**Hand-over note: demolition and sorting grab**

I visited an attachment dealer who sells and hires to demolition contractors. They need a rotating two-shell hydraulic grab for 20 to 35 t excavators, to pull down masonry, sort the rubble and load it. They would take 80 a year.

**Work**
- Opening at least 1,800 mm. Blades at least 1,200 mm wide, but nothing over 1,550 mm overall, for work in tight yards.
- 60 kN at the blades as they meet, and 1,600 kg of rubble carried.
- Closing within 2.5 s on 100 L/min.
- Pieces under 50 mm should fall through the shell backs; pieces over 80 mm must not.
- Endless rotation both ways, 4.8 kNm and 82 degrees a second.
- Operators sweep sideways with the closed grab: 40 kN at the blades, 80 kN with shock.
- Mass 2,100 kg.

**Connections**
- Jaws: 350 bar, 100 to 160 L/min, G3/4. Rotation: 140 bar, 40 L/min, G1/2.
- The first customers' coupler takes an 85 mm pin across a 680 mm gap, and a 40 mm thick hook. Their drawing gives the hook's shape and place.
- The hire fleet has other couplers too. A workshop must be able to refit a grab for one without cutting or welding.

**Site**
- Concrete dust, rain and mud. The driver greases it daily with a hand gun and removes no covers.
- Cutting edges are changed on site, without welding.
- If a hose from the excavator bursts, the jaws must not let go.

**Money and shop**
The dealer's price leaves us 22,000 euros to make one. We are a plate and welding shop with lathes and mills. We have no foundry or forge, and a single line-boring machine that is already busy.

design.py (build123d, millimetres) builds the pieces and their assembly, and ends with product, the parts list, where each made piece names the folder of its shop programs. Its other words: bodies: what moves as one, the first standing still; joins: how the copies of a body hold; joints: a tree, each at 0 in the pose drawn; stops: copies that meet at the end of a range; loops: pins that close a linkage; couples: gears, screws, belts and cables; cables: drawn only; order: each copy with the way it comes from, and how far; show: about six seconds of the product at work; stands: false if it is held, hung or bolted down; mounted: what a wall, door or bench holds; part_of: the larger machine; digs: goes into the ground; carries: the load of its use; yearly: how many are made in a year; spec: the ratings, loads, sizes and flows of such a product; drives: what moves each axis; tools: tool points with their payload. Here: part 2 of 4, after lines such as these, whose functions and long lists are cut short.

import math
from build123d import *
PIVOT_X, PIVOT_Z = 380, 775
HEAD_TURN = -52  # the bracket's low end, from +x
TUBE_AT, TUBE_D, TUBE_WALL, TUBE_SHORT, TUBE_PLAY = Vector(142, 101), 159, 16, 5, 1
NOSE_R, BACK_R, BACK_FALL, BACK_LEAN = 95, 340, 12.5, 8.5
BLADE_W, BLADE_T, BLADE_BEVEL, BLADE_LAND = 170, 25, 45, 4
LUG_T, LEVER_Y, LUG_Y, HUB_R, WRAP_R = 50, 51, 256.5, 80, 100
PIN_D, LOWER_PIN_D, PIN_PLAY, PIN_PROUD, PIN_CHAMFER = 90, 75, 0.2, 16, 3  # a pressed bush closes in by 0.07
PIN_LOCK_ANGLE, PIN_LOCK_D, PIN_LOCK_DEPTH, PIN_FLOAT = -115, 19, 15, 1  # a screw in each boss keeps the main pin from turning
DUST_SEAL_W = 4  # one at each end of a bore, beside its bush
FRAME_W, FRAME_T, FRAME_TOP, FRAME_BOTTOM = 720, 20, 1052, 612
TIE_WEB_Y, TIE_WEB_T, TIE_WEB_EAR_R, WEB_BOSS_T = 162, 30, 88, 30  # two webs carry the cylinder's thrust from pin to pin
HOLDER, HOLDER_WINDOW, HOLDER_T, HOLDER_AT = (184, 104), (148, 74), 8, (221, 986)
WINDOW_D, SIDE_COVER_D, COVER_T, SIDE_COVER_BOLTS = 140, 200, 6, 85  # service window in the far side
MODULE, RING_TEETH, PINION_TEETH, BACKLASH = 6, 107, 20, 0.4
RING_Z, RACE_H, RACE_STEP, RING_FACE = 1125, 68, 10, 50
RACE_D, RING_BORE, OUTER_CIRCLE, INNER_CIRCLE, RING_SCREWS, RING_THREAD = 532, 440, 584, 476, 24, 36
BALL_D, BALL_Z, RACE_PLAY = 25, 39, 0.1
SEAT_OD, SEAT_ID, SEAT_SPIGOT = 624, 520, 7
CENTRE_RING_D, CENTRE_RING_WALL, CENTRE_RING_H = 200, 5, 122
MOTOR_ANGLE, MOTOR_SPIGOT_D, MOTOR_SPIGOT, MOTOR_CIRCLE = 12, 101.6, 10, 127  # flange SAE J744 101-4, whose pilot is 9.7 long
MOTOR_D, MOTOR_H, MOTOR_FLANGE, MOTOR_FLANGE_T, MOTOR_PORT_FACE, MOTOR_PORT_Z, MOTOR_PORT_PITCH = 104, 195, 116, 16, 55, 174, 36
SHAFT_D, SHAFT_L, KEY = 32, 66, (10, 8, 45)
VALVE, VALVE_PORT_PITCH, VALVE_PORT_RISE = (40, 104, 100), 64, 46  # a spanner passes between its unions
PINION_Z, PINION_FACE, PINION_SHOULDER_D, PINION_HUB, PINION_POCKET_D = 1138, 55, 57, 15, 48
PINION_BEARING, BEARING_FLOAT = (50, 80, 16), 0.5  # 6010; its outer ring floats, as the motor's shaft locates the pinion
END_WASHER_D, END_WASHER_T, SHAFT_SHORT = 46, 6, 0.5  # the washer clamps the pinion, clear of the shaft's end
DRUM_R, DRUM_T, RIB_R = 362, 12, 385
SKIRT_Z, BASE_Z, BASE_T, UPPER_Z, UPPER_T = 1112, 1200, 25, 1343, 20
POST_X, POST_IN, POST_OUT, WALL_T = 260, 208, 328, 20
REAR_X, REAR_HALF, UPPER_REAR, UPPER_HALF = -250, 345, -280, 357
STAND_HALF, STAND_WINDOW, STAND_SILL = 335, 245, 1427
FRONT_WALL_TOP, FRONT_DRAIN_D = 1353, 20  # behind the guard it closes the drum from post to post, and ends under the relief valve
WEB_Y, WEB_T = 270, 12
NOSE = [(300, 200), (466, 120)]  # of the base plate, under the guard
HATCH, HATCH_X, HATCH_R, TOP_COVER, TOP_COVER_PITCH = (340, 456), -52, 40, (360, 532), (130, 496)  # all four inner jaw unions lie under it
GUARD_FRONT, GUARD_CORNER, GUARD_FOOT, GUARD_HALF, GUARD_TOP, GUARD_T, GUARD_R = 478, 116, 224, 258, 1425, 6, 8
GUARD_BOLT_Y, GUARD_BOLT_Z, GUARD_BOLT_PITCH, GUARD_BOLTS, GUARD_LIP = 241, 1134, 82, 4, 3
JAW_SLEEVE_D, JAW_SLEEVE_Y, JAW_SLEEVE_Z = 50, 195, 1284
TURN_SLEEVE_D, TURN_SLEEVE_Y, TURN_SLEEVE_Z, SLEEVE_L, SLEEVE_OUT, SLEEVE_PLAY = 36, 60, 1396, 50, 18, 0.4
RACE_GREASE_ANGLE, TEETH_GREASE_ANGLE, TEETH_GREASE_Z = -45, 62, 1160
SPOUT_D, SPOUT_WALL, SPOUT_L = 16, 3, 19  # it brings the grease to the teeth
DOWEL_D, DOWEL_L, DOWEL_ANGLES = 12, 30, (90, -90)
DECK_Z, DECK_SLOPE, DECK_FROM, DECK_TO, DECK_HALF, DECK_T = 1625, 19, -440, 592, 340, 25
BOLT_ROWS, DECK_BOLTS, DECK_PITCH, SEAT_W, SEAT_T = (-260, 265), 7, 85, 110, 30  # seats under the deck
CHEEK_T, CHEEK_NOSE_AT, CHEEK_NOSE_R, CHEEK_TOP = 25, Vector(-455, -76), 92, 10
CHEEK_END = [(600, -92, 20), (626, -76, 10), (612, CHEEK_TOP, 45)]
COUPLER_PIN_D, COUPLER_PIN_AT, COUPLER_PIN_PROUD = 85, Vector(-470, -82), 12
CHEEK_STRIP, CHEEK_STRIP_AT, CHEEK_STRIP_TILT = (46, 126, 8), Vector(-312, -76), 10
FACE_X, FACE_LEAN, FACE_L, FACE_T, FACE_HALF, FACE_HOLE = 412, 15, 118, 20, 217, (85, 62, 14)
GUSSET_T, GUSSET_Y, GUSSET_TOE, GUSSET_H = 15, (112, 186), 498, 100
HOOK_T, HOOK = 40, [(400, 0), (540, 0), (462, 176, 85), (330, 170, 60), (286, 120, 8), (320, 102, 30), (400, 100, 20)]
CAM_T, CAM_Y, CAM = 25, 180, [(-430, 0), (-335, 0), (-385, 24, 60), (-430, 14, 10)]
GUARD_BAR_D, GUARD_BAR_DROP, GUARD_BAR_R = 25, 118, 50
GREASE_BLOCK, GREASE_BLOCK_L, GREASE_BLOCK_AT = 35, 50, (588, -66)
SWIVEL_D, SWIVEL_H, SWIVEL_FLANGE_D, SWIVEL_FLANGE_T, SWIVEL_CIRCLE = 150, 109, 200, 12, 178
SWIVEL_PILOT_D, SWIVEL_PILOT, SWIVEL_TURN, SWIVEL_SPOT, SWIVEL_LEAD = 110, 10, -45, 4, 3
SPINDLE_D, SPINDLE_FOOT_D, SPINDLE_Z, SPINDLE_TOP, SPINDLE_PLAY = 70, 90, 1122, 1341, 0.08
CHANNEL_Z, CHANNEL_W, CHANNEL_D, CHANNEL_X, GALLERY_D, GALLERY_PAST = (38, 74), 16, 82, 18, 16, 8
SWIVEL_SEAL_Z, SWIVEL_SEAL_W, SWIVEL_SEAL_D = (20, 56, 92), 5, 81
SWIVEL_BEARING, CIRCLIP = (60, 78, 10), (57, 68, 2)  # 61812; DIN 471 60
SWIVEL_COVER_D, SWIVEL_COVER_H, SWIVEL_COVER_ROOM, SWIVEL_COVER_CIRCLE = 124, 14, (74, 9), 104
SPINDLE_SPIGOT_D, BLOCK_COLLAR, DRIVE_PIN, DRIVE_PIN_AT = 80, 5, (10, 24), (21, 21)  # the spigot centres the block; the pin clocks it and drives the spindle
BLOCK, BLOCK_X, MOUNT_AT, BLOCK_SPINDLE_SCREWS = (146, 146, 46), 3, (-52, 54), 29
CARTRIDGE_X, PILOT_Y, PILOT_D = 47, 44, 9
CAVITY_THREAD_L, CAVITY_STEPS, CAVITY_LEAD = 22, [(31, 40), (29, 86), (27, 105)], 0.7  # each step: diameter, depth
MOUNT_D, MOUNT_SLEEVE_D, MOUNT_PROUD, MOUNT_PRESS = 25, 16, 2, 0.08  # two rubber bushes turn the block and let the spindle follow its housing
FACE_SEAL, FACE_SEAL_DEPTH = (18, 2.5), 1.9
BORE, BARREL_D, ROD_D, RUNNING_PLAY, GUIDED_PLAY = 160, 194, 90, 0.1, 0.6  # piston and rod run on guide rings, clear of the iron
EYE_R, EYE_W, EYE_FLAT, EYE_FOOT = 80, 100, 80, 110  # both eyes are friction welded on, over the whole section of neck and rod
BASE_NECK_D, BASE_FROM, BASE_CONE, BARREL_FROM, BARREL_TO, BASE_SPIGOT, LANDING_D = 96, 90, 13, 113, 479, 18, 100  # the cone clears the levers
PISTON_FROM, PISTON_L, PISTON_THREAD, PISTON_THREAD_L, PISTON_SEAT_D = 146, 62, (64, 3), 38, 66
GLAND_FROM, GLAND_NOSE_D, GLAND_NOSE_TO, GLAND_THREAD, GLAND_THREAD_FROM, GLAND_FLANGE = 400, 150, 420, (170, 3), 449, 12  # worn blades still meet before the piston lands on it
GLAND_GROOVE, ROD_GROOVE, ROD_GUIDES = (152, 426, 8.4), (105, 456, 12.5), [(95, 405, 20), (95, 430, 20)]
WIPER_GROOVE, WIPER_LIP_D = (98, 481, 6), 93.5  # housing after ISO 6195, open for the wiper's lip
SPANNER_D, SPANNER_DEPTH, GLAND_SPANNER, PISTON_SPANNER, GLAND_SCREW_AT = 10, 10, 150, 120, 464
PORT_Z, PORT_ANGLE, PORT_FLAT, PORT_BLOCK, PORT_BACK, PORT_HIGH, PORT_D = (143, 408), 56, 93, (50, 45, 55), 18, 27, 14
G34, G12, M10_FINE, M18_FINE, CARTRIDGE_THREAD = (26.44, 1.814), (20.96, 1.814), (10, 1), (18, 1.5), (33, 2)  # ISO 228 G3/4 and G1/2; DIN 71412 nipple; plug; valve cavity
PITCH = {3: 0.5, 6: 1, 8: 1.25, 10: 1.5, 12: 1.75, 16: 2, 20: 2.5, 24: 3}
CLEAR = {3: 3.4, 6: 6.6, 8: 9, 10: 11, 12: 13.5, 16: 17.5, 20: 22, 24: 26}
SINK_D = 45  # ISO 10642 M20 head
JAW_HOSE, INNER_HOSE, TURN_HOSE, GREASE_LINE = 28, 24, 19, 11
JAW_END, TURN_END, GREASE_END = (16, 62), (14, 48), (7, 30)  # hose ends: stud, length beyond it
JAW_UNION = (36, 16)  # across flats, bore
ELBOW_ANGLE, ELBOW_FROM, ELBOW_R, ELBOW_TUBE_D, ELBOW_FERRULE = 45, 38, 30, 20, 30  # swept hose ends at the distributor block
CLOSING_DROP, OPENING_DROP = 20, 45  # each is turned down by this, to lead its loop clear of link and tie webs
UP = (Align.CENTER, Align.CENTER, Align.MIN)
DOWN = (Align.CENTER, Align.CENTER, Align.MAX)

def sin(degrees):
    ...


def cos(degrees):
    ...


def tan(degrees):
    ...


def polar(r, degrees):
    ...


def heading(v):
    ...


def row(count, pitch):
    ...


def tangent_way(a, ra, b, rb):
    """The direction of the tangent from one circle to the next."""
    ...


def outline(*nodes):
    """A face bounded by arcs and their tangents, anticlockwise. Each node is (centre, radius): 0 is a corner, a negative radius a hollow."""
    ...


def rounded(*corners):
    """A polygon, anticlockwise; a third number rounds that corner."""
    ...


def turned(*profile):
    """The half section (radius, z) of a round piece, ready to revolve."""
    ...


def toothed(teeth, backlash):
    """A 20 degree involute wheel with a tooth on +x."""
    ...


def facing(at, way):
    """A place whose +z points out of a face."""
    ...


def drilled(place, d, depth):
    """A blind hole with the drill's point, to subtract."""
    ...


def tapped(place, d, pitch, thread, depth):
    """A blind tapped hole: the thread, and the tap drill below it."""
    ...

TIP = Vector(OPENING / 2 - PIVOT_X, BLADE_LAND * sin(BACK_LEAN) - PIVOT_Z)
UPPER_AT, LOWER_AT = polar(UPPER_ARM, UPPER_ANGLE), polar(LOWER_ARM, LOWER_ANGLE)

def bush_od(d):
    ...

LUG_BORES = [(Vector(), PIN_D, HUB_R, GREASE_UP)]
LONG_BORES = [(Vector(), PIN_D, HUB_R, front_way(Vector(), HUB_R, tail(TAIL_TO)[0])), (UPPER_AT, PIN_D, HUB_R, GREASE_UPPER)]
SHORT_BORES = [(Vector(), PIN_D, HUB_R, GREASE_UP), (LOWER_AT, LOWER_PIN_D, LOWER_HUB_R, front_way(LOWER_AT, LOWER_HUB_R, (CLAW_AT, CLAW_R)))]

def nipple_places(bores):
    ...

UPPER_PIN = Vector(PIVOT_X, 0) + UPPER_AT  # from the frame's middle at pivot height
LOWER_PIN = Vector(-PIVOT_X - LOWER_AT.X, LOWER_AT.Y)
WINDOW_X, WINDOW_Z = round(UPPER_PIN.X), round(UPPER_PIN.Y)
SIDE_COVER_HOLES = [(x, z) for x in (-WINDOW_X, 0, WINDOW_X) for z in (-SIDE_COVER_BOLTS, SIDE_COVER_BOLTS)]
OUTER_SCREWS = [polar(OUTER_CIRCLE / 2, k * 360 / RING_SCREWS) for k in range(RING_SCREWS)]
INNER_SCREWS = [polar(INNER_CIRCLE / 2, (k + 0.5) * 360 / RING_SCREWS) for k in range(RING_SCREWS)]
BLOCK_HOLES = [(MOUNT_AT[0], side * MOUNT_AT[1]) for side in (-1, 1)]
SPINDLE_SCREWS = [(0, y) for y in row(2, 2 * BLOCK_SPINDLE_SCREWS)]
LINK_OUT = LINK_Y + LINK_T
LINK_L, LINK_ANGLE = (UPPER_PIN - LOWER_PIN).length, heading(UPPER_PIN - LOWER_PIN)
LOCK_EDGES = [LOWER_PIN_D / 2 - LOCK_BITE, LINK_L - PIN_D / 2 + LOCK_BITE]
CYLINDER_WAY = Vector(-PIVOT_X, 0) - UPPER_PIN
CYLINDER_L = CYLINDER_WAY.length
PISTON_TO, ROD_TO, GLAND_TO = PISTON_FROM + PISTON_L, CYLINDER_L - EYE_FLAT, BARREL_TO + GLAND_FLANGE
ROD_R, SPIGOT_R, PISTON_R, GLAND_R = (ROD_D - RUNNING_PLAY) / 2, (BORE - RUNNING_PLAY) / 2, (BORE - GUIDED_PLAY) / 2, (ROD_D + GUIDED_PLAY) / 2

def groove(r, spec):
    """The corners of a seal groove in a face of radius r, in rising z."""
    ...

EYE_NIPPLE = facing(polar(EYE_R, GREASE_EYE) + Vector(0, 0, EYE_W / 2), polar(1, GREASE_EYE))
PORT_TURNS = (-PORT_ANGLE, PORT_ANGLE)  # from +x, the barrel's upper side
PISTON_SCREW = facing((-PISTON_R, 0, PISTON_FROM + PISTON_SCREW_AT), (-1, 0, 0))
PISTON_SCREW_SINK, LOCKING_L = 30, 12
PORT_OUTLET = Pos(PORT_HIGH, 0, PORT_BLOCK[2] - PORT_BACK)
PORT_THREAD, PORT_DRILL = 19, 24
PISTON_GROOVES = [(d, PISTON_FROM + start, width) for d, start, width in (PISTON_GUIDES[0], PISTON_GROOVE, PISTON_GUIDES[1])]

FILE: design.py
def make_piston():
    thread, step = PISTON_THREAD[0] / 2, PISTON_FROM + PISTON_THREAD_L
    with BuildPart() as part:
        revolve(turned((thread, PISTON_FROM), (PISTON_R - 1, PISTON_FROM), (PISTON_R, PISTON_FROM + 1), *[p for g in PISTON_GROOVES for p in groove(PISTON_R, g)], (PISTON_R, PISTON_TO - 1),
                       (PISTON_R - 1, PISTON_TO), (PISTON_SEAT_D / 2 + 1, PISTON_TO), (PISTON_SEAT_D / 2, PISTON_TO - 3), (PISTON_SEAT_D / 2, step), (thread, step)), Axis.Z)
        for y in row(2, PISTON_SPANNER):
            add(drilled(facing((0, y, PISTON_FROM), (0, 0, -1)), SPANNER_D, SPANNER_DEPTH), mode=Mode.SUBTRACT)
        add(drilled(PISTON_SCREW, 8, PISTON_R - thread + 1), mode=Mode.SUBTRACT)
        add(drilled(PISTON_SCREW, CLEAR[8], PISTON_SCREW_SINK), mode=Mode.SUBTRACT)
    return part.part


GLAND_RELIEF = (165.5, BARREL_TO - 6, 6)


def make_gland():
    r, thread = GLAND_R, GLAND_THREAD[0] / 2
    with BuildPart() as part:
        revolve(turned((r + 1, GLAND_FROM), (GLAND_NOSE_D / 2 - 1, GLAND_FROM), (GLAND_NOSE_D / 2, GLAND_FROM + 1), (GLAND_NOSE_D / 2, GLAND_NOSE_TO), (SPIGOT_R - 1, GLAND_NOSE_TO),
                       (SPIGOT_R, GLAND_NOSE_TO + 2), *groove(SPIGOT_R, GLAND_GROOVE), (SPIGOT_R, GLAND_THREAD_FROM), (thread - 2.5, GLAND_THREAD_FROM), (thread, GLAND_THREAD_FROM + 2.5),
                       *groove(thread, GLAND_RELIEF)[:3], (BARREL_D / 2, BARREL_TO), (BARREL_D / 2, GLAND_TO - 2), (BARREL_D / 2 - 2, GLAND_TO), (WIPER_LIP_D / 2, GLAND_TO),
                       groove(WIPER_LIP_D / 2, WIPER_GROOVE)[3], *groove(r, WIPER_GROOVE)[2::-1], *[p for g in (*ROD_GUIDES, ROD_GROOVE) for p in groove(r, g)][::-1], (r, GLAND_FROM + 1)), Axis.Z)
        for y in row(2, GLAND_SPANNER):
            add(drilled(Pos(0, y, GLAND_TO), SPANNER_D, SPANNER_DEPTH), mode=Mode.SUBTRACT)
    return part.part


# ---- Rotator housing ----

BASE_TOP, UPPER_TOP = BASE_Z + BASE_T, UPPER_Z + UPPER_T
GEAR_CENTRES = MODULE * (RING_TEETH + PINION_TEETH) / 2
MOTORS_AT = [polar(GEAR_CENTRES, a) for a in (-MOTOR_ANGLE, MOTOR_ANGLE)]
MOTOR_BOLTS = [polar(MOTOR_CIRCLE / 2, a) for a in (-135, 135, -45, 45)]
BEARING_Z = BASE_TOP - MOTOR_SPIGOT - BEARING_FLOAT - PINION_BEARING[2]
RACE_SEAT, RACE_SEAT_OD, RACE_SPIGOT_D = RING_Z + RACE_STEP + RACE_H - BASE_Z, RACE_D + 2, RING_BORE - 0.1  # sunk into the base plate after welding
SWIVEL_BOLTS = [polar(SWIVEL_CIRCLE / 2, a) for a in (45, 135, 225, 315)]
SWIVEL_SEATS = [b.rotate(Axis.Z, SWIVEL_TURN) for b in SWIVEL_BOLTS]
RACE_GREASE_AT = polar(INNER_CIRCLE / 2, RACE_GREASE_ANGLE)
DOWELS_AT = [polar(INNER_CIRCLE / 2, a) for a in DOWEL_ANGLES]
TOP_COVER_BOLTS = [Vector(HATCH_X + x, y) for x in row(3, TOP_COVER_PITCH[0]) for y in row(2, TOP_COVER_PITCH[1])]
DRUM_FROM, DRUM_TO = math.degrees(math.acos(POST_X / DRUM_R)), math.degrees(math.acos(REAR_X / DRUM_R))
GUARD_HOLES = [GUARD_BOLT_Z + k * GUARD_BOLT_PITCH for k in range(GUARD_BOLTS)]
POST_FACE = POST_X + WALL_T
TEETH_GREASE = facing(polar(DRUM_R, TEETH_GREASE_ANGLE) + Vector(0, 0, TEETH_GREASE_Z - SKIRT_Z), polar(1, TEETH_GREASE_ANGLE))
LINE_HOLE_D = 30


def under_seat(x):
    """The height of the bracket seats' underside."""
    return DECK_Z - (DECK_T + SEAT_T) / cos(DECK_SLOPE) - x * tan(DECK_SLOPE)


POST_H = under_seat(POST_FACE) - SKIRT_Z


def rib_disc():
    """A plate whose rim shows as a rib on the drum, cut off at the posts."""
    with BuildSketch(mode=Mode.PRIVATE) as sketch:
        Circle(RIB_R)
        split(bisect_by=Plane.YZ.offset(POST_X), keep=Keep.BOTTOM)
    return sketch.sketch


def make_base_plate():
    (x1, y1), (x2, y2) = NOSE
    with BuildPart() as part:
        with BuildSketch():
            add(rib_disc())
            add(rounded((POST_X, -POST_IN), (POST_FACE, -POST_IN), (x1, -y1), (x2, -y2, 10), (x2, y2, 10), (x1, y1), (POST_FACE, POST_IN), (POST_X, POST_IN)))
            Circle(SWIVEL_PILOT_D / 2, mode=Mode.SUBTRACT)
            for places, d in ((INNER_SCREWS, 16), (DOWELS_AT, DOWEL_D), (SWIVEL_SEATS, 10), ([RACE_GREASE_AT], M10_FINE[0]),
                              ([m + b for m in MOTORS_AT for b in MOTOR_BOLTS], 12), (MOTORS_AT, PINION_BEARING[1])):
                with Locations(*places):
                    Circle(d / 2, mode=Mode.SUBTRACT)
        extrude(amount=BASE_T)
        with Locations(*[m + Vector(0, 0, BASE_T) for m in MOTORS_AT]):
            Cylinder(MOTOR_SPIGOT_D / 2, MOTOR_SPIGOT, align=DOWN, mode=Mode.SUBTRACT)
        chamfer([e for e in part.edges().filter_by(GeomType.CIRCLE).group_by(Axis.Z)[-1] if e.is_closed and e.radius > PINION_BEARING[1] / 2 + 1], 0.5)
        chamfer([e for e in part.edges().filter_by(GeomType.CIRCLE).group_by(Axis.Z)[0] if e.is_closed and abs(2 * e.radius - PINION_BEARING[1]) < 1], 0.5)
        revolve(turned((RACE_SPIGOT_D / 2 - 0.5, 0), (RACE_SEAT_OD / 2, 0), (RACE_SEAT_OD / 2, RACE_SEAT), (RACE_SPIGOT_D / 2, RACE_SEAT), (RACE_SPIGOT_D / 2, 0.5)), Axis.Z, mode=Mode.SUBTRACT)
    return part.part


def make_upper_plate():
    with BuildPart() as part:
        with BuildSketch():
            add(rib_disc())
            add(rounded((UPPER_REAR, -UPPER_HALF, 5), (0, -UPPER_HALF), (0, UPPER_HALF), (UPPER_REAR, UPPER_HALF, 5)))
            split(bisect_by=Plane.YZ.offset(UPPER_REAR), keep=Keep.TOP)
            with Locations((HATCH_X, 0)):
                RectangleRounded(*HATCH, HATCH_R, mode=Mode.SUBTRACT)
            with Locations(*TOP_COVER_BOLTS):
                Circle(16 / 2, mode=Mode.SUBTRACT)
            with Locations(RACE_GREASE_AT):
                Circle(LINE_HOLE_D / 2, mode=Mode.SUBTRACT)
        extrude(amount=UPPER_T)
    return part.part


def make_top_cover():
    with BuildPart() as part:
        with BuildSketch():
            with Locations((HATCH_X, 0)):
                RectangleRounded(*TOP_COVER, HATCH_R / 2)
            with Locations(*TOP_COVER_BOLTS):
                Circle(CLEAR[16] / 2, mode=Mode.SUBTRACT)
        extrude(amount=COVER_T)
    return part.part


def drum_arc(to, height):
    with BuildPart(mode=Mode.PRIVATE) as part:
        revolve(Rot(0, 0, DRUM_FROM) * turned((DRUM_R - DRUM_T, 0), (DRUM_R, 0), (DRUM_R, height), (DRUM_R - DRUM_T, height)), Axis.Z, to - DRUM_FROM)
    return part.part


def make_skirt():
    with BuildPart() as part:
        add(drum_arc(360 - DRUM_FROM, BASE_Z - SKIRT_Z))
        add(drilled(TEETH_GREASE, M10_FINE[0], DRUM_T + 2), mode=Mode.SUBTRACT)
    return part.part


SPOUT_AT = TEETH_GREASE * Pos(0, 0, math.sqrt((DRUM_R - DRUM_T) ** 2 - (SPOUT_D / 2) ** 2) - DRUM_R - SPOUT_L)


def make_grease_spout():
    with BuildPart() as part:
        with BuildSketch():
            Circle(SPOUT_D / 2)
            Circle(SPOUT_D / 2 - SPOUT_WALL, mode=Mode.SUBTRACT)
        extrude(amount=SPOUT_L)
    return part.part


def make_drum_wall():
    return drum_arc(DRUM_TO, UPPER_Z - BASE_TOP)


def make_post():
    with BuildPart() as part:
        Box(WALL_T, POST_OUT - POST_IN, POST_H, align=(Align.CENTER, Align.MIN, Align.MIN))
        with Locations(*[facing((0, GUARD_BOLT_Y - POST_IN, z - SKIRT_Z), (1, 0, 0)) for z in GUARD_HOLES]):
            Hole(10 / 2, WALL_T)
    return part.part


def make_rear_wall():
    with BuildPart() as part:
        with BuildSketch():
            Rectangle(2 * REAR_HALF, UPPER_Z - BASE_TOP, align=(Align.CENTER, Align.MIN))
            with Locations(*[(y, JAW_SLEEVE_Z + SLEEVE_PLAY / 2 - BASE_TOP) for y in (-JAW_SLEEVE_Y, JAW_SLEEVE_Y)]):
                Circle((JAW_SLEEVE_D + SLEEVE_PLAY) / 2, mode=Mode.SUBTRACT)
        extrude(amount=WALL_T)
    return part.part


def make_front_wall():
    """Water and leaked oil leave the drum by the notch in its foot."""
    with BuildPart() as part:
        with BuildSketch():
            Rectangle(2 * POST_IN, FRONT_WALL_TOP - BASE_TOP, align=(Align.CENTER, Align.MIN))
            Circle(FRONT_DRAIN_D / 2, mode=Mode.SUBTRACT)
        extrude(amount=WALL_T)
    return part.part


def make_rear_stand():
    top, sill = under_seat(REAR_X) - UPPER_TOP, STAND_SILL - UPPER_TOP
    with BuildPart() as part:
        with BuildSketch():
            add(rounded((-STAND_HALF, 0), (STAND_HALF, 0), (STAND_HALF, top), (STAND_WINDOW, top), (STAND_WINDOW, sill, 25),
                        (-STAND_WINDOW, sill, 25), (-STAND_WINDOW, top), (-STAND_HALF, top)))
            with Locations(*[(y, TURN_SLEEVE_Z + SLEEVE_PLAY / 2 - UPPER_TOP) for y in (-TURN_SLEEVE_Y, TURN_SLEEVE_Y)]):
                Circle((TURN_SLEEVE_D + SLEEVE_PLAY) / 2, mode=Mode.SUBTRACT)
        extrude(amount=WALL_T)
    return part.part


def make_side_web():
    sill, rear, front = STAND_SILL - UPPER_TOP, REAR_X + 30, POST_X - 70
    with BuildPart() as part:
        extrude(rounded((REAR_X, 0), (POST_X, 0), *[(x, under_seat(x) - UPPER_TOP) for x in (POST_X, front)], (front - 40, sill, 40),
                        (rear, sill, 25), *[(x, under_seat(x) - UPPER_TOP) for x in (rear, REAR_X)]), WEB_T)
    return part.part


def make_bracket_seat():
    with BuildPart() as part:
        Box(SEAT_W, 2 * STAND_HALF, SEAT_T, align=DOWN)
        with Locations(*[(0, y) for y in row(DECK_BOLTS, DECK_PITCH)]):
            Hole(24 / 2)
    return part.part


def sleeve_profile(d):
    return [(d / 2 - 1, 0), (d / 2, 1), (d / 2, SLEEVE_L - 1), (d / 2 - 1, SLEEVE_L)]


def sleeve(d, thread):
    with BuildPart() as part:
        revolve(turned((thread[0] / 2, 0), *sleeve_profile(d), (thread[0] / 2, SLEEVE_L)), Axis.Z)
    return part.part


def make_jaw_sleeve():
    return sleeve(JAW_SLEEVE_D, G34)


def make_turn_sleeve():
    return sleeve(TURN_SLEEVE_D, G12)


GUARD_BENDS = [Vector(GUARD_FRONT - GUARD_R - GUARD_T, GUARD_CORNER), Vector(POST_FACE + GUARD_T + GUARD_R, GUARD_FOOT)]  # their centres
GUARD_ANGLE = tangent_way(GUARD_BENDS[0], GUARD_R + GUARD_T, GUARD_BENDS[1], -GUARD_R) - 90


def guard_face(inward):
    """The guard's face in plan, so far inside its outer one."""
    (cx, cy), (fx, fy) = [(b.X, b.Y) for b in GUARD_BENDS]
    x, corner, foot = POST_FACE + GUARD_T - inward, GUARD_R + GUARD_T - inward, -GUARD_R - inward
    return [((x, -GUARD_HALF), 0), ((fx, -fy), foot), ((cx, -cy), corner), ((cx, cy), corner), ((fx, fy), foot), ((x, GUARD_HALF), 0)]


def make_guard():
    with BuildPart() as part:
        extrude(outline(*guard_face(0), *[(at, -r) for at, r in guard_face(GUARD_T)[::-1]]), GUARD_TOP - SKIRT_Z)
        with Locations(*[facing((POST_FACE, y, z - SKIRT_Z), (1, 0, 0)) for y in (-GUARD_BOLT_Y, GUARD_BOLT_Y) for z in GUARD_HOLES]):
            Hole(CLEAR[10] / 2, 2 * GUARD_T)
    return part.part


def make_guard_floor():
    with BuildPart() as part:
        with BuildSketch():
            add(outline(*guard_face(-GUARD_LIP), ((POST_FACE, GUARD_HALF), 0), ((POST_FACE, -GUARD_HALF), 0)))
            Circle(SEAT_OD / 2 + 8, mode=Mode.SUBTRACT)
        extrude(amount=GUARD_T)
    return part.part


# ---- Slewing drive and swivel ----

PINION_SHOULDER, PINION_POCKET = BEARING_Z - PINION_Z, BASE_TOP - SHAFT_L - SHAFT_SHORT - PINION_Z
PINION_H, KEYWAY_TO = PINION_SHOULDER + PINION_HUB, SHAFT_D / 2 + 3.3  # DIN 6885
PINION_HUB_D = PINION_BEARING[0] + 0.02


def make_pinion():
    with BuildPart() as part:
        extrude(toothed(PINION_TEETH, BACKLASH), PINION_FACE, dir=(0, 0, 1))
        revolve(turned((0, 0), (PINION_SHOULDER_D / 2, 0), (PINION_SHOULDER_D / 2, PINION_SHOULDER), (PINION_HUB_D / 2, PINION_SHOULDER),
                       (PINION_HUB_D / 2, PINION_H - 1), (PINION_HUB_D / 2 - 1, PINION_H), (0, PINION_H)), Axis.Z)
        with Locations(Rot(180, 0, 0)):
            CounterBoreHole(SHAFT_D / 2, PINION_POCKET_D / 2, PINION_POCKET)
        Box(KEYWAY_TO, KEY[0], PINION_H, align=(Align.MIN, Align.CENTER, Align.MIN), mode=Mode.SUBTRACT)
    return part.part


def make_end_washer():
    with BuildPart() as part:
        Cylinder(END_WASHER_D / 2, END_WASHER_T, align=UP)
        Hole(CLEAR[8] / 2)
    return part.part


SWIVEL_PORTS = [facing(polar(SWIVEL_D / 2 - SWIVEL_SPOT, a) + Vector(0, 0, z), polar(1, a)) for a, z in zip((0, 90), CHANNEL_Z)]
SWIVEL_COVER_BOLTS = [polar(SWIVEL_COVER_CIRCLE / 2, a) for a in (45, 135, 225, 315)]
SWIVEL_GROOVES = sorted([(SWIVEL_SEAL_D, z - SWIVEL_SEAL_W / 2, SWIVEL_SEAL_W) for z in SWIVEL_SEAL_Z] + [(CHANNEL_D, z - CHANNEL_W / 2, CHANNEL_W) for z in CHANNEL_Z], key=lambda g: g[1])
SWIVEL_BEARING_Z, SPOT_D = SWIVEL_H - SWIVEL_BEARING[2], 42
SWIVEL_PROFILE = [(SWIVEL_PILOT_D / 2 - 1.05, -SWIVEL_PILOT), (SWIVEL_PILOT_D / 2 - 0.05, 1 - SWIVEL_PILOT), (SWIVEL_PILOT_D / 2 - 0.05, 0), (SWIVEL_FLANGE_D / 2, 0),
                  (SWIVEL_FLANGE_D / 2, SWIVEL_FLANGE_T), (SWIVEL_D / 2, SWIVEL_FLANGE_T), (SWIVEL_D / 2, SWIVEL_H - 1), (SWIVEL_D / 2 - 1, SWIVEL_H)]
SWIVEL_BORE = [(SWIVEL_BEARING[1] / 2 + 0.5, SWIVEL_H), (SWIVEL_BEARING[1] / 2, SWIVEL_H - 0.5), (SWIVEL_BEARING[1] / 2, SWIVEL_BEARING_Z), (SPINDLE_D / 2 + 1.5, SWIVEL_BEARING_Z),
               (SPINDLE_D / 2, SWIVEL_BEARING_Z - 1.5)]


def make_swivel_housing():
    r = SPINDLE_D / 2
    with BuildPart() as part:
        revolve(turned(*SWIVEL_PROFILE, *SWIVEL_BORE, *[p for g in SWIVEL_GROOVES for p in groove(r, g)][::-1], (r, SWIVEL_LEAD - SWIVEL_PILOT), (r + SWIVEL_LEAD, -SWIVEL_PILOT)), Axis.Z)
        with Locations(*SWIVEL_BOLTS):
            Hole(CLEAR[10] / 2)
        for at in SWIVEL_COVER_BOLTS:
            add(tapped(Pos(at.X, at.Y, SWIVEL_H), 6, PITCH[6], 14, 17), mode=Mode.SUBTRACT)
        for port in SWIVEL_PORTS:
            with Locations(port):
                Cylinder(SPOT_D / 2, 2 * SWIVEL_SPOT, align=UP, mode=Mode.SUBTRACT)
            add(tapped(port, *G34, PORT_THREAD, PORT_DRILL), mode=Mode.SUBTRACT)
            add(drilled(port, PORT_D, (SWIVEL_D - SPINDLE_D) / 2 - SWIVEL_SPOT), mode=Mode.SUBTRACT)
    return part.part


SPINDLE_L, SPINDLE_SHOULDER = SPINDLE_TOP - SPINDLE_Z, BASE_TOP - SWIVEL_PILOT - SPINDLE_Z - 0.3
SPINDLE_CLIP = (CIRCLIP[0], BASE_TOP + SWIVEL_H - SPINDLE_Z, CIRCLIP[2] + 0.15)
GALLERIES = [(side, BASE_TOP + z - SPINDLE_Z) for side, z in zip((1, -1), CHANNEL_Z)]  # closing, opening
SPINDLE_R, SPINDLE_SEAT_R, SPINDLE_SEAT = (SPINDLE_D - SPINDLE_PLAY) / 2, (SWIVEL_BEARING[0] + 0.02) / 2, BASE_TOP + SWIVEL_BEARING_Z - SPINDLE_Z
SPINDLE_FOOT = [(SPINDLE_SPIGOT_D / 2 - 1.05, 0), (SPINDLE_SPIGOT_D / 2 - 0.05, 1), (SPINDLE_SPIGOT_D / 2 - 0.05, BLOCK_COLLAR + 1), (SPINDLE_FOOT_D / 2, BLOCK_COLLAR + 1)]
DRIVE_HOLE = (DRIVE_PIN[0] + 0.2, DRIVE_PIN[1] / 2 + 2)
SPINDLE_PROFILE = [(SPINDLE_FOOT_D / 2, SPINDLE_SHOULDER), (SPINDLE_R, SPINDLE_SHOULDER), (SPINDLE_R, SPINDLE_SEAT - 4),
                   (SPINDLE_R - 2, SPINDLE_SEAT), (SPINDLE_SEAT_R, SPINDLE_SEAT), (SPINDLE_SEAT_R, SPINDLE_L - 2), (SPINDLE_SEAT_R - 1, SPINDLE_L)]


def make_spindle():
    with BuildPart() as part:
        revolve(turned((0, 0), *SPINDLE_FOOT, *SPINDLE_PROFILE[:-2], *groove(SPINDLE_SEAT_R, SPINDLE_CLIP), *SPINDLE_PROFILE[-2:], (0, SPINDLE_L)), Axis.Z)
        for side, z in GALLERIES:
            add(drilled(facing((side * CHANNEL_X, 0, 0), (0, 0, -1)), GALLERY_D, z + GALLERY_PAST), mode=Mode.SUBTRACT)
            add(drilled(facing((side * SPINDLE_R, 0, z), (side, 0, 0)), PORT_D, SPINDLE_R - CHANNEL_X), mode=Mode.SUBTRACT)
            add(tapped(facing((0, side * BLOCK_SPINDLE_SCREWS, 0), (0, 0, -1)), 10, PITCH[10], 20, 25), mode=Mode.SUBTRACT)
        add(drilled(facing(DRIVE_PIN_AT, (0, 0, -1)), *DRIVE_HOLE), mode=Mode.SUBTRACT)
    return part.part


def make_swivel_cover():
    with BuildPart() as part:
        Cylinder(SWIVEL_COVER_D / 2, SWIVEL_COVER_H, align=UP)
        chamfer(part.edges().sort_by(Axis.Z)[-1], 1)
        Cylinder(SWIVEL_COVER_ROOM[0] / 2, SWIVEL_COVER_ROOM[1], align=UP, mode=Mode.SUBTRACT)
        with Locations(*SWIVEL_COVER_BOLTS):
            Hole(CLEAR[6] / 2)
    return part.part


BLOCK_Z = FRAME_TOP - MOUNT_PROUD - BLOCK[2]
BLOCK_H, BLOCK_SINK = SPINDLE_Z - BLOCK_Z, 15
BLOCK_BACK, BLOCK_FRONT = BLOCK_X - BLOCK[0] / 2, BLOCK_X + BLOCK[0] / 2
BLOCK_PORTS = [facing((CARTRIDGE_X, -BLOCK[1] / 2, BLOCK[2] / 2), (0, -1, 0)), facing((BLOCK_BACK, 0, BLOCK[2] / 2), (-1, 0, 0))]  # closing, opening
BLOCK_PORT_DEPTHS = [BLOCK[1] / 2, -CHANNEL_X - BLOCK_BACK]
CARTRIDGE_AT = Pos(CARTRIDGE_X, BLOCK[1] / 2, BLOCK[2] / 2) * Rot(-90, 0, 0)
VALVE_PLUG, PILOT_PLUG = (facing((BLOCK_FRONT, y, BLOCK[2] / 2), (1, 0, 0)) for y in (0, PILOT_Y))
PILOT_FEED_PLUG = facing((-CHANNEL_X, BLOCK[1] / 2, BLOCK[2] / 2), (0, 1, 0))  # its drilling joins the pilot way to the opening gallery
VALVE_PLUG_L, PILOT_PLUG_L = 12, 8
FACE_SEAL_D = FACE_SEAL[0] + 2 * FACE_SEAL[1]

def cavity():
    """The counterbalance cartridge's room, to subtract: its thread, then two bored seal lands, each with a lead-in."""
    (pilot_d, pilot_to), *lands = CAVITY_STEPS
    points, top = [(CARTRIDGE_THREAD[0] / 2, 1), (CARTRIDGE_THREAD[0] / 2, -CAVITY_THREAD_L), (pilot_d / 2, -CAVITY_THREAD_L), (pilot_d / 2, -pilot_to)], pilot_to
    for d, to in lands:
        points, top = [*points, (d / 2 + CAVITY_LEAD, -top), (d / 2, -top - CAVITY_LEAD / tan(30)), (d / 2, -to)], to
    with BuildPart(mode=Mode.PRIVATE) as room:
        revolve(turned((0, 1), *points, (0, -top)), Axis.Z)
    return CARTRIDGE_AT * room.part


def make_distributor_block():
    """Closing oil comes down at +x, crosses to the cartridge's valve port and leaves by its nose; the opening line pilots it."""
    with BuildPart() as part:
        with Locations((BLOCK_X, 0)):
            Box(*BLOCK, align=UP)
        Cylinder(SPINDLE_FOOT_D / 2, BLOCK_H + BLOCK_COLLAR, align=UP)
        with Locations((0, 0, BLOCK_H)):
            Cylinder(SPINDLE_SPIGOT_D / 2, BLOCK_COLLAR, align=UP, mode=Mode.SUBTRACT)
        chamfer(part.edges().group_by(Axis.Z)[-1], 1)
        with Locations(*BLOCK_HOLES):
            Hole(MOUNT_D / 2)
        with Locations(*[facing(at, (0, 0, -1)) for at in SPINDLE_SCREWS]):
            CounterBoreHole(CLEAR[10] / 2, 9, BLOCK_SINK)
        with Locations((*DRIVE_PIN_AT, BLOCK_H)):
            Cylinder(DRIVE_PIN[0] / 2, DRIVE_PIN[1] / 2, align=DOWN, mode=Mode.SUBTRACT)
        for side, port, depth in zip((1, -1), BLOCK_PORTS, BLOCK_PORT_DEPTHS):
            with Locations((side * CHANNEL_X, 0, BLOCK_H)):
                Cylinder(FACE_SEAL_D / 2, FACE_SEAL_DEPTH, align=DOWN, mode=Mode.SUBTRACT)
            add(drilled(Pos(side * CHANNEL_X, 0, BLOCK_H), GALLERY_D, BLOCK_H - BLOCK[2] / 2 + GALLERY_PAST), mode=Mode.SUBTRACT)
            add(tapped(port, *G34, PORT_THREAD, PORT_DRILL), mode=Mode.SUBTRACT)
            add(drilled(port, PORT_D, depth), mode=Mode.SUBTRACT)
        add(cavity(), mode=Mode.SUBTRACT)
        add(drilled(VALVE_PLUG, PORT_D, BLOCK_FRONT - CHANNEL_X), mode=Mode.SUBTRACT)
        add(drilled(PILOT_PLUG, PILOT_D, BLOCK_FRONT + CHANNEL_X), mode=Mode.SUBTRACT)
        add(drilled(PILOT_FEED_PLUG, PILOT_D, BLOCK[1] / 2), mode=Mode.SUBTRACT)
        for plug, size, length in ((VALVE_PLUG, M18_FINE, VALVE_PLUG_L), (PILOT_PLUG, M10_FINE, PILOT_PLUG_L), (PILOT_FEED_PLUG, M10_FINE, PILOT_PLUG_L)):
            add(tapped(plug, *size, length + 3, length + 7), mode=Mode.SUBTRACT)
    return part.part


# ---- Bracket ----

FACE_UP = polar(1, 90 - FACE_LEAN)
FACE_FOOT = Vector(FACE_X + FACE_T / cos(FACE_LEAN), 0)
FACE_W = FACE_HALF - HOOK_T / 2
GUARD_BAR_HALF = DECK_HALF + CHEEK_T / 2


def make_deck():
    with BuildPart() as part:
        with BuildSketch():
            with Locations(((DECK_FROM + DECK_TO) / 2, 0)):
                Rectangle(DECK_TO - DECK_FROM, 2 * DECK_HALF)
            with Locations(*[(x, y) for x in BOLT_ROWS for y in row(DECK_BOLTS, DECK_PITCH)]):
                Circle(CLEAR[24] / 2, mode=Mode.SUBTRACT)
        extrude(amount=DECK_T)
    return part.part


def make_cheek():
    under = CHEEK_NOSE_AT + polar(CHEEK_NOSE_R, tangent_way(CHEEK_NOSE_AT, CHEEK_NOSE_R, Vector(*CHEEK_END[0][:2]), 0) - 90)
    with BuildPart() as part:
        with BuildSketch():
            add(rounded((under.X, under.Y), *CHEEK_END, (CHEEK_NOSE_AT.X, CHEEK_TOP)))
            add(outline((CHEEK_NOSE_AT, CHEEK_NOSE_R), ((CHEEK_NOSE_AT.X + 1.7 * CHEEK_NOSE_R, CHEEK_TOP), 0)))
            with Locations(COUPLER_PIN_AT + Vector(0, TUBE_PLAY / 2)):
                Circle((COUPLER_PIN_D + TUBE_PLAY) / 2, mode=Mode.SUBTRACT)
        extrude(amount=CHEEK_T)
    return part.part


COUPLER_PIN_L = 2 * (DECK_HALF + CHEEK_T + COUPLER_PIN_PROUD)


def make_coupler_pin():
    with BuildPart() as part:
        Cylinder(COUPLER_PIN_D / 2, COUPLER_PIN_L, align=UP)
        chamfer(part.edges().filter_by(GeomType.CIRCLE), 4)
    return part.part


def make_cheek_strip():
    with BuildPart() as part:
        with BuildSketch():
            RectangleRounded(*CHEEK_STRIP[:2], 5)
            with Locations(*[(0, y) for y in row(3, 38)]):
                SlotOverall(28, 16, rotation=90, mode=Mode.SUBTRACT)
        extrude(amount=CHEEK_STRIP[2])
    return part.part


def make_hook_lug():
    with BuildPart() as part:
        extrude(rounded(*HOOK), HOOK_T)
    return part.part


def make_lock_face():
    """It stands along z; its foot is sawn to lean."""
    foot = FACE_T / 2 * tan(FACE_LEAN)
    with BuildPart() as part:
        with BuildSketch(Plane.XZ):
            Polygon((-FACE_T / 2, -foot), (FACE_T / 2, foot), (FACE_T / 2, FACE_L), (-FACE_T / 2, FACE_L), align=None)
        extrude(amount=FACE_W / 2, both=True)
        with Locations(facing((0, 0, FACE_HOLE[1]), (1, 0, 0))):
            Hole(FACE_HOLE[2] / 2, FACE_T)
    return part.part


def make_gusset():
    top = FACE_FOOT + FACE_UP * (GUSSET_H / cos(FACE_LEAN))
    with BuildPart() as part:
        extrude(rounded((FACE_FOOT.X, 0), (GUSSET_TOE, 0), (top.X + 10, top.Y), (top.X, top.Y)), GUSSET_T)
    return part.part


def make_guide_cam():
    with BuildPart() as part:
        extrude(rounded(*CAM), CAM_T)
    return part.part


def make_guard_bar():
    """A U that hangs from its two ends on z = 0."""
    with BuildPart() as part:
        with BuildLine() as path:
            FilletPolyline((0, -GUARD_BAR_HALF, 0), (0, -GUARD_BAR_HALF, -GUARD_BAR_DROP), (0, GUARD_BAR_HALF, -GUARD_BAR_DROP), (0, GUARD_BAR_HALF, 0), radius=GUARD_BAR_R)
        with BuildSketch():
            with Locations((0, -GUARD_BAR_HALF)):
                Circle(GUARD_BAR_D / 2)
        sweep(path=path.line)
    return part.part


GREASE_PORTS = [facing((0, 0, -GREASE_BLOCK / 2), (0, 0, -1)), facing((-GREASE_BLOCK / 2, 0, 0), (-1, 0, 0))]  # nipple, line


def make_grease_block():
    with BuildPart() as part:
        Box(GREASE_BLOCK, GREASE_BLOCK_L, GREASE_BLOCK)
        for port in GREASE_PORTS:
            add(tapped(port, *M10_FINE, 10, GREASE_BLOCK / 2 + 5), mode=Mode.SUBTRACT)
    return part.part


# ---- Bought parts ----

def hexagon(across, z, height):
    with BuildPart(mode=Mode.PRIVATE) as part:
        with BuildSketch(Plane.XY.offset(z)):
            RegularPolygon(across / 2, 6, major_radius=False)
        extrude(amount=height)
    return part.part


def make_cap_screw(d, length):
    head, key = {6: (10, 5), 8: (13, 6), 10: (16, 8), 12: (18, 10), 16: (24, 14)}[d]
    with BuildPart() as part:
        Cylinder(head / 2, d, align=UP)
        Cylinder(d / 2, length, align=DOWN)
        add(hexagon(key, d / 2, d), mode=Mode.SUBTRACT)
    return part.part


def make_hex_bolt(d, length):
    across, high = {10: (16, 6.4), 12: (18, 7.5), 16: (24, 10), 24: (36, 15)}[d]
    with BuildPart() as part:
        add(hexagon(across, 0, high))
        Cylinder(d / 2, length, align=DOWN)
    return part.part


def make_sunk_screw(length):
    with BuildPart() as part:
        revolve(turned((0, -length), (9, -length), (10, 1 - length), (10, 10 - SINK_D / 2), (SINK_D / 2 - 0.5, -0.5), (SINK_D / 2 - 0.5, 0), (0, 0)), Axis.Z)
        add(hexagon(12, -6, 6), mode=Mode.SUBTRACT)
    return part.part


def make_pan_screw():
    with BuildPart() as part:
        Cylinder(2.8, 2.4, align=UP)
        fillet(part.edges().sort_by(Axis.Z)[-1], 1.2)
        Cylinder(1.5, 6, align=DOWN)
    return part.part


def make_set_screw(d, length):
    with BuildPart() as part:
        Cylinder(d / 2, length, align=DOWN)
        chamfer(part.edges().sort_by(Axis.Z)[0], 0.6)
        add(hexagon(d / 2, -d / 2, d), mode=Mode.SUBTRACT)
    return part.part


def make_plug(thread, length):
    d = thread[0]
    with BuildPart() as part:
        Cylinder(d / 2 + 2.5, 4, align=UP)
        Cylinder(d / 2, length, align=DOWN)
        add(hexagon(d // 2, -1, 5), mode=Mode.SUBTRACT)
    return part.part


def make_mount():
    """Outer sleeve, rubber and inner sleeve."""
    with BuildPart() as part:
        Cylinder((MOUNT_D + MOUNT_PRESS) / 2, BLOCK[2], align=UP)
        with Locations((0, 0, -MOUNT_PROUD)):
            Cylinder(MOUNT_SLEEVE_D / 2, BLOCK[2] + 2 * MOUNT_PROUD, align=UP)
        Hole(12.2 / 2)
    return part.part


def make_grommet():
    r, bore = LINE_HOLE_D / 2, GREASE_LINE / 2
    with BuildPart() as part:
        revolve(turned((bore, -3), (r + 1, -3), (r + 3, 0), (r, 0), (r, UPPER_T), (r + 4, UPPER_T), (r + 4, UPPER_T + 3), (bore, UPPER_T + 3)), Axis.Z)
    return part.part


def make_nut():
    with BuildPart() as part:
        add(hexagon(30, 0, 15))
        with Locations((0, 0, 15)):
            Cone(14.1, 12, 5, align=UP)
        Hole(20 / 2)
    return part.part


def make_dowel(d, length):
    with BuildPart() as part:
        Cylinder(d / 2, length, align=UP)
        chamfer(part.edges().filter_by(GeomType.CIRCLE), 1)
    return part.part


def make_ring(inner, outer, height):
    with BuildPart() as part:
        revolve(turned((inner / 2, 0), (outer / 2, 0), (outer / 2, height), (inner / 2, height)), Axis.Z)
    return part.part


def make_seal(seat, lip_d):
    """A ring that stands in its groove and narrows to its lip, as it is before it is squeezed."""
    d, start, width = seat
    with BuildPart() as part:
        revolve(turned((d / 2, start + 0.2), (d / 2, start + width - 0.2), (lip_d / 2, start + 0.7 * width), (lip_d / 2, start + 0.3 * width)), Axis.Z)
    return part.part


def make_dust_seal(d):
    return make_seal((bush_od(d), 0, DUST_SEAL_W), d - 1)


def make_guide_ring(seat, face_d):
    """A strip that lies in its groove and stands proud of it."""
    d, _, width = seat
    return make_ring(*sorted((d, face_d)), width - 0.2)


def make_race(bearing, outer):
    bore, outside, width = bearing
    middle, ball = (bore + outside) / 2, (outside - bore) / 4
    with BuildPart() as part:
        add(make_ring(middle + 0.05, outside, width) if outer else make_ring(bore, middle - 0.05, width))
        chamfer(part.edges().filter_by(GeomType.CIRCLE).group_by(SortBy.RADIUS)[-1 if outer else 0], 0.6)
        play = 0.05 * outer
        add(Pos(0, 0, (width - ball - play) / 2) * make_ring(middle - ball, middle + ball + play, ball + play), mode=Mode.SUBTRACT if outer else Mode.ADD)
    return part.part


def make_o_ring(bore, cord):
    with BuildPart() as part:
        Torus((bore + cord) / 2, cord / 2)
    return part.part


def make_circlip():
    with BuildPart() as part:
        add(make_ring(*CIRCLIP))
        Box(CIRCLIP[1], 6, CIRCLIP[2], align=(Align.MIN, Align.CENTER, Align.MIN), mode=Mode.SUBTRACT)
    return part.part


def make_v_ring():
    r = CENTRE_RING_D / 2
    with BuildPart() as part:
        revolve(turned((r - 0.5, -20), (r + 12, -20), (r + 12, -12), (r + 5, -9), (r + 15, -1), (r + 14, 0.4), (r - 0.5, -8)), Axis.Z)
    return part.part


def make_nipple():
    with BuildPart() as part:
        revolve(turned((0, -5.5), (5, -5.5), (5, 0), (2.9, 3), (2.4, 6), (3.25, 8), (2.2, 10.5), (0, 10.5)), Axis.Z)
        add(hexagon(11, 0, 3))
    return part.part


def make_hose_end(thread, sizes, across, bore):
    """Stud coupling, union nut and crimped ferrule."""
    stud, length = sizes
    with BuildPart() as part:
        Cylinder(thread[0] / 2, stud, align=DOWN)
        Cylinder(0.46 * across, length, align=UP)
        add(hexagon(across, 0, 0.18 * length))
        add(hexagon(across, 0.26 * length, 0.3 * length))
        Hole(bore / 2)
    return part.part


ELBOW_BEND = Axis((ELBOW_R, 0, ELBOW_FROM), (0, 1, 0))
ELBOW_OUT = Location(ELBOW_BEND.position) * Rot(0, ELBOW_ANGLE, 0) * Pos(-ELBOW_R, 0, 0)


def make_hose_elbow():
    """A jaw hose end with a tube between nut and ferrule, swept toward +x. The union nut holds it at any turn."""
    (across, bore), straight = JAW_UNION, make_hose_end(G34, JAW_END, *JAW_UNION)
    with BuildPart() as part:
        add(straight)
        split(bisect_by=Plane.XY.offset(ELBOW_FROM), keep=Keep.BOTTOM)
        with BuildSketch(Plane.XY.offset(ELBOW_FROM)):
            Circle(ELBOW_TUBE_D / 2)
            Circle(bore / 2, mode=Mode.SUBTRACT)
        revolve(axis=ELBOW_BEND, revolution_arc=ELBOW_ANGLE)
        with BuildSketch(Plane(ELBOW_OUT)):
            Circle(0.46 * across)
            Circle(bore / 2, mode=Mode.SUBTRACT)
        extrude(amount=ELBOW_FERRULE)
    return part.part


def make_cartridge():
    (_, pilot_to), (upper_d, valve_to), (lower_d, nose) = CAVITY_STEPS
    r, upper, lower, neck, valve = CARTRIDGE_THREAD[0] / 2, upper_d / 2 - 0.025, lower_d / 2 - 0.025, lower_d / 2 - 2, BLOCK[1] / 2
    with BuildPart() as part:
        revolve(turned((0, 56), (8, 56), (8, 0), (r, 0), (r, 4 - CAVITY_THREAD_L), (lower, 4 - CAVITY_THREAD_L), (lower, -pilot_to), (upper, -pilot_to - 2), (upper, 12 - valve), (neck, 10 - valve),
                       (neck, -valve_to), (lower, -valve_to - 2), (lower, 1 - nose), (GALLERY_D / 2, 1 - nose), (GALLERY_D / 2, 9 - valve), (0, 9 - valve)), Axis.Z)
        add(hexagon(36, 0, 30))
        with Locations(facing((0, 0, -valve), (1, 0, 0))):
            Hole(PORT_D / 2, CARTRIDGE_THREAD[0])
    return part.part


def make_outer_race():
    with BuildPart() as part:
        Cylinder(SEAT_OD / 2, RACE_H, align=UP)
        extrude(Pos(0, 0, RACE_H - RING_FACE) * toothed(RING_TEETH, BACKLASH), RING_FACE, dir=(0, 0, 1))
        Hole(RACE_D / 2)
        with Locations((0, 0, BALL_Z)):
            Cylinder((RACE_D + BALL_D) / 2 + 1, BALL_D + RACE_PLAY, mode=Mode.SUBTRACT)
        with Locations(*OUTER_SCREWS):
            Cylinder(16 / 2, RING_THREAD, align=UP, mode=Mode.SUBTRACT)
    return part.part


def make_inner_race():
    with BuildPart() as part:
        add(make_ring(RING_BORE, RACE_D - 2, RACE_H))
        add(Pos(0, 0, BALL_Z - RACE_STEP - BALL_D / 2) * make_ring(RING_BORE, RACE_D + BALL_D + 2 - RACE_PLAY, BALL_D))
        with Locations(*INNER_SCREWS):
            Hole(CLEAR[16] / 2)
        with Locations(*[at + Vector(0, 0, RACE_H) for at in DOWELS_AT]):
            Cylinder(DOWEL_D / 2 + 0.02, DOWEL_L / 2, align=DOWN, mode=Mode.SUBTRACT)
        with Locations(RACE_GREASE_AT + Vector(0, 0, RACE_H)):  # grease way to the balls
            Cylinder(3, RACE_H / 2, align=DOWN, mode=Mode.SUBTRACT)
    return part.part


MOTOR_PORTS = [facing((-MOTOR_PORT_FACE, y, MOTOR_PORT_Z), (-1, 0, 0)) for y in row(2, MOTOR_PORT_PITCH)]  # A, B
VALVE_SCREWS = [facing((-MOTOR_PORT_FACE, y, MOTOR_PORT_Z - 26), (-1, 0, 0)) for y in row(2, MOTOR_PORT_PITCH)]
VALVE_PORTS = [facing((-MOTOR_PORT_FACE - VALVE[0], y, MOTOR_PORT_Z + rise), (-1, 0, 0)) for rise in (0, VALVE_PORT_RISE) for y in row(2, VALVE_PORT_PITCH)]  # A and B on to the second motor, A and B from the supply
VALVE_Z = MOTOR_PORT_Z - 36


def make_motor_case():
    with BuildPart() as part:
        with BuildSketch():
            RectangleRounded(MOTOR_FLANGE, MOTOR_FLANGE, 14)
            with Locations(*MOTOR_BOLTS):
                Circle(CLEAR[12] / 2, mode=Mode.SUBTRACT)
        extrude(amount=MOTOR_FLANGE_T)
        r, spigot = MOTOR_D / 2, MOTOR_SPIGOT_D / 2 - 0.025
        revolve(turned((17.55, 0.3 - MOTOR_SPIGOT), (spigot, 0.3 - MOTOR_SPIGOT), (spigot, 50), (r, 62), (r, 85), (r - 2, 85), (r - 2, 128), (r, 128),
                       (r, MOTOR_H - 4), (r - 4, MOTOR_H), (0, MOTOR_H), (0, 40), (17.55, 40)), Axis.Z)
        Cylinder(17.55, 40, align=UP, mode=Mode.SUBTRACT)
        with Locations((-MOTOR_PORT_FACE, 0, VALVE_Z)):
            Box(MOTOR_PORT_FACE / 2, MOTOR_PORT_PITCH + 30, MOTOR_H - VALVE_Z - 4, align=(Align.MIN, Align.CENTER, Align.MIN))
        with Locations(*MOTOR_PORTS):
            Cylinder(G12[0] / 2, 18, align=DOWN, mode=Mode.SUBTRACT)
        with Locations(*VALVE_SCREWS):
            Cylinder(10 / 2, 16, align=DOWN, mode=Mode.SUBTRACT)
    return part.part


KEY_AT = Pos(KEYWAY_TO - 0.3 - KEY[1], 0, 5 + KEY[2] / 2 - SHAFT_L) * Rot(0, 90, 0)


def make_key():
    with BuildPart() as part:
        with BuildSketch():
            SlotOverall(KEY[2], KEY[0])
        extrude(amount=KEY[1])
    return part.part


def make_motor_shaft():
    shoulder = PINION_Z + PINION_H - BASE_TOP
    with BuildPart() as part:
        revolve(turned((0, 20 - SHAFT_L), (4, 20 - SHAFT_L), (4, -SHAFT_L), (SHAFT_D / 2 - 1, -SHAFT_L), (SHAFT_D / 2 - 0.01, 1 - SHAFT_L), (SHAFT_D / 2 - 0.01, shoulder),
                       (17.5, shoulder), (17.5, 39.9), (0, 39.9)), Axis.Z)
        add(KEY_AT * make_key(), mode=Mode.SUBTRACT)
    return part.part


def make_relief_valve():
    """In the motor's coordinates; it also tees both lines on to the second motor."""
    with BuildPart() as part:
        with Locations((-MOTOR_PORT_FACE, 0, VALVE_Z)):
            Box(*VALVE, align=(Align.MAX, Align.CENTER, Align.MIN))
        with Locations(*[facing((-MOTOR_PORT_FACE - VALVE[0] / 2, 0, MOTOR_PORT_Z + VALVE_PORT_RISE / 2), (0, side, 0)) for side in (-1, 1)]):
            add(hexagon(22, VALVE[1] / 2, 12))
        with Locations(*VALVE_PORTS):
            Cylinder(G12[0] / 2, 18, align=DOWN, mode=Mode.SUBTRACT)
        with Locations(*VALVE_SCREWS):
            Cylinder(CLEAR[10] / 2, VALVE[0], align=UP, mode=Mode.SUBTRACT)
    return part.part


# ---- Places ----

def upright(y, thickness):
    """Stands a side-view plate from y to y + thickness."""
    return Pos(0, y + thickness, 0) * Rot(90, 0, 0)


def pair(y, thickness):
    return [upright(-y - thickness, thickness), upright(y, thickness)]


def side_view(at, angle=0):
    """A place in the side view, with z along -y."""
    return Rot(90, 0, 0) * Location(at, angle)


FLIP = Rot(180, 0, 0)
FRAME = Pos(0, 0, PIVOT_Z)
ENDS = [Location(), Rot(0, 0, 180)]
SHELLS = [end * Pos(PIVOT_X, 0, PIVOT_Z) for end in ENDS]  # right, left
HEAD = Rot(0, 0, HEAD_TURN)
DECK = HEAD * Pos(0, 0, DECK_Z) * Rot(0, DECK_SLOPE, 0)
LINK = FRAME * side_view(LOWER_PIN, LINK_ANGLE)
CYLINDER = FRAME * side_view(UPPER_PIN, heading(CYLINDER_WAY)) * Location(Plane(origin=(0, 0, 0), x_dir=(0, -1, 0), z_dir=(1, 0, 0)))
SWIVEL = HEAD * Pos(0, 0, BASE_TOP) * Rot(0, 0, SWIVEL_TURN)
DISTRIBUTOR = Pos(0, 0, BLOCK_Z)
MOTORS = [HEAD * Pos(at.X, at.Y, BASE_TOP) for at in MOTORS_AT]
PINION_TURNS = [(HEAD_TURN + a) * (1 + RING_TEETH / PINION_TEETH) + 180 + 180 / PINION_TEETH - HEAD_TURN for a in (-MOTOR_ANGLE, MOTOR_ANGLE)]
SHAFTS = [motor * Rot(0, 0, turn) for motor, turn in zip(MOTORS, PINION_TURNS)]
LIP_AT = side_view(TIP, -BACK_LEAN) * Rot(0, -90, 0)
BLADE_AT = LIP_AT * Pos(0, BLADE_W / 2, 0) * FLIP
LUGS = [shell * at for shell in SHELLS for at in pair(LUG_Y, LUG_T)]
LONG_LEVERS, SHORT_LEVERS = ([shell * at for at in pair(LEVER_Y, LUG_T)] for shell in SHELLS)
EYES = [at * Pos(0, 0, -EYE_W / 2) for at in (CYLINDER * Rot(90, 0, 0) * Rot(0, 0, 90), CYLINDER * Pos(0, 0, CYLINDER_L) * Rot(90, 0, 0) * Rot(0, 0, -90) * FLIP)]
PORT_BLOCKS = [CYLINDER * Rot(0, 0, turn) * Pos(PORT_FLAT, 0, z) * way for turn, z, way in zip(PORT_TURNS, PORT_Z, (Location(), FLIP))]
PIVOT_ENDS = [shell * Rot(side * 90, 0, 0) * Rot(0, 0, side * PIN_LOCK_ANGLE) for shell in SHELLS for side in (1, -1)]  # z points out of the frame
BOSSES = [at * Pos(0, 0, FRAME_W / 2 - FRAME_T) * FLIP for at in PIVOT_ENDS]
WEB_BOSSES = [at * Pos(0, 0, TIE_WEB_Y) * FLIP for at in PIVOT_ENDS]
LINK_FACE = LINK * FLIP * Pos(0, 0, LINK_OUT)
LOCK_PLATES = [LINK_FACE * Pos(LOCK_EDGES[0], 0, 0), LINK_FACE * Pos(LOCK_EDGES[1], 0, 0) * Rot(0, 0, 180)]
NEAR_FACE = Pos(HOLDER_AT[0], -FRAME_W / 2, HOLDER_AT[1]) * Rot(90, 0, 0)
FAR_FACE = Pos(0, FRAME_W / 2, PIVOT_Z + WINDOW_Z) * Rot(-90, 0, 0)
ACROSS = Location(Plane.YZ)
GUARD_SEATS = [HEAD * Pos(POST_FACE + GUARD_T, y, z) * ACROSS for y in (-GUARD_BOLT_Y, GUARD_BOLT_Y) for z in GUARD_HOLES]
TOP_COVER_SEATS = [HEAD * Pos(at.X, at.Y, UPPER_TOP + COVER_T) for at in TOP_COVER_BOLTS]
SIDE_COVER_SEATS = [FAR_FACE * Pos(x, y, COVER_T) for x, y in SIDE_COVER_HOLES]
JAW_SLEEVES = [HEAD * Pos(REAR_X - WALL_T - SLEEVE_OUT, y, JAW_SLEEVE_Z) * ACROSS for y in (-JAW_SLEEVE_Y, JAW_SLEEVE_Y)]
TURN_SLEEVES = [HEAD * Pos(REAR_X - WALL_T - SLEEVE_OUT, y, TURN_SLEEVE_Z) * ACROSS for y in (-TURN_SLEEVE_Y, TURN_SLEEVE_Y)]
GREASE_BLOCKS = [DECK * Pos(GREASE_BLOCK_AT[0], y, GREASE_BLOCK_AT[1]) for y in row(2, 2 * DECK_HALF - GREASE_BLOCK_L)]
CHEEK_UNDER = tangent_way(CHEEK_NOSE_AT, CHEEK_NOSE_R, Vector(*CHEEK_END[0][:2]), 0)
GUARD_BAR_AT = DECK * side_view(CHEEK_NOSE_AT + polar(CHEEK_NOSE_R, CHEEK_UNDER - 90), CHEEK_UNDER) * Rot(-90, 0, 0)
JAW_ENDS = [*[s * FLIP for s in JAW_SLEEVES], *[s * Pos(0, 0, SLEEVE_L) for s in JAW_SLEEVES], *[SWIVEL * p for p in SWIVEL_PORTS], *[b * PORT_OUTLET for b in PORT_BLOCKS]]
JAW_ELBOWS = [DISTRIBUTOR * Location(Plane(port.position, x_dir=toward, z_dir=port.z_axis.direction))
              for port, toward in zip(BLOCK_PORTS, ((cos(CLOSING_DROP), 0, -sin(CLOSING_DROP)), (0, cos(OPENING_DROP), -sin(OPENING_DROP))))]
TURN_ENDS = [*[s * FLIP for s in TURN_SLEEVES], *[s * Pos(0, 0, SLEEVE_L) for s in TURN_SLEEVES], *[MOTORS[0] * p for p in VALVE_PORTS], *[MOTORS[1] * p for p in MOTOR_PORTS]]
GREASE_ENDS = [*[b * GREASE_PORTS[1] for b in GREASE_BLOCKS], HEAD * Pos(RACE_GREASE_AT.X, RACE_GREASE_AT.Y, BASE_TOP), HEAD * Pos(0, 0, SKIRT_Z) * TEETH_GREASE]
LEVER_BORES = [(LUGS, LUG_BORES), (LONG_LEVERS, LONG_BORES), (SHORT_LEVERS, SHORT_BORES)]
NIPPLES = [*[at * n for places, bores in LEVER_BORES for at in places for n in nipple_places(bores)], *[eye * EYE_NIPPLE for eye in EYES], *[b * GREASE_PORTS[0] for b in GREASE_BLOCKS]]
LARGE_BORES = [at * Location(centre) for places, bores in LEVER_BORES for at in places for centre, d, _, _ in bores if d == PIN_D]
SMALL_BORES = [at * Location(LOWER_AT) for at in SHORT_LEVERS]
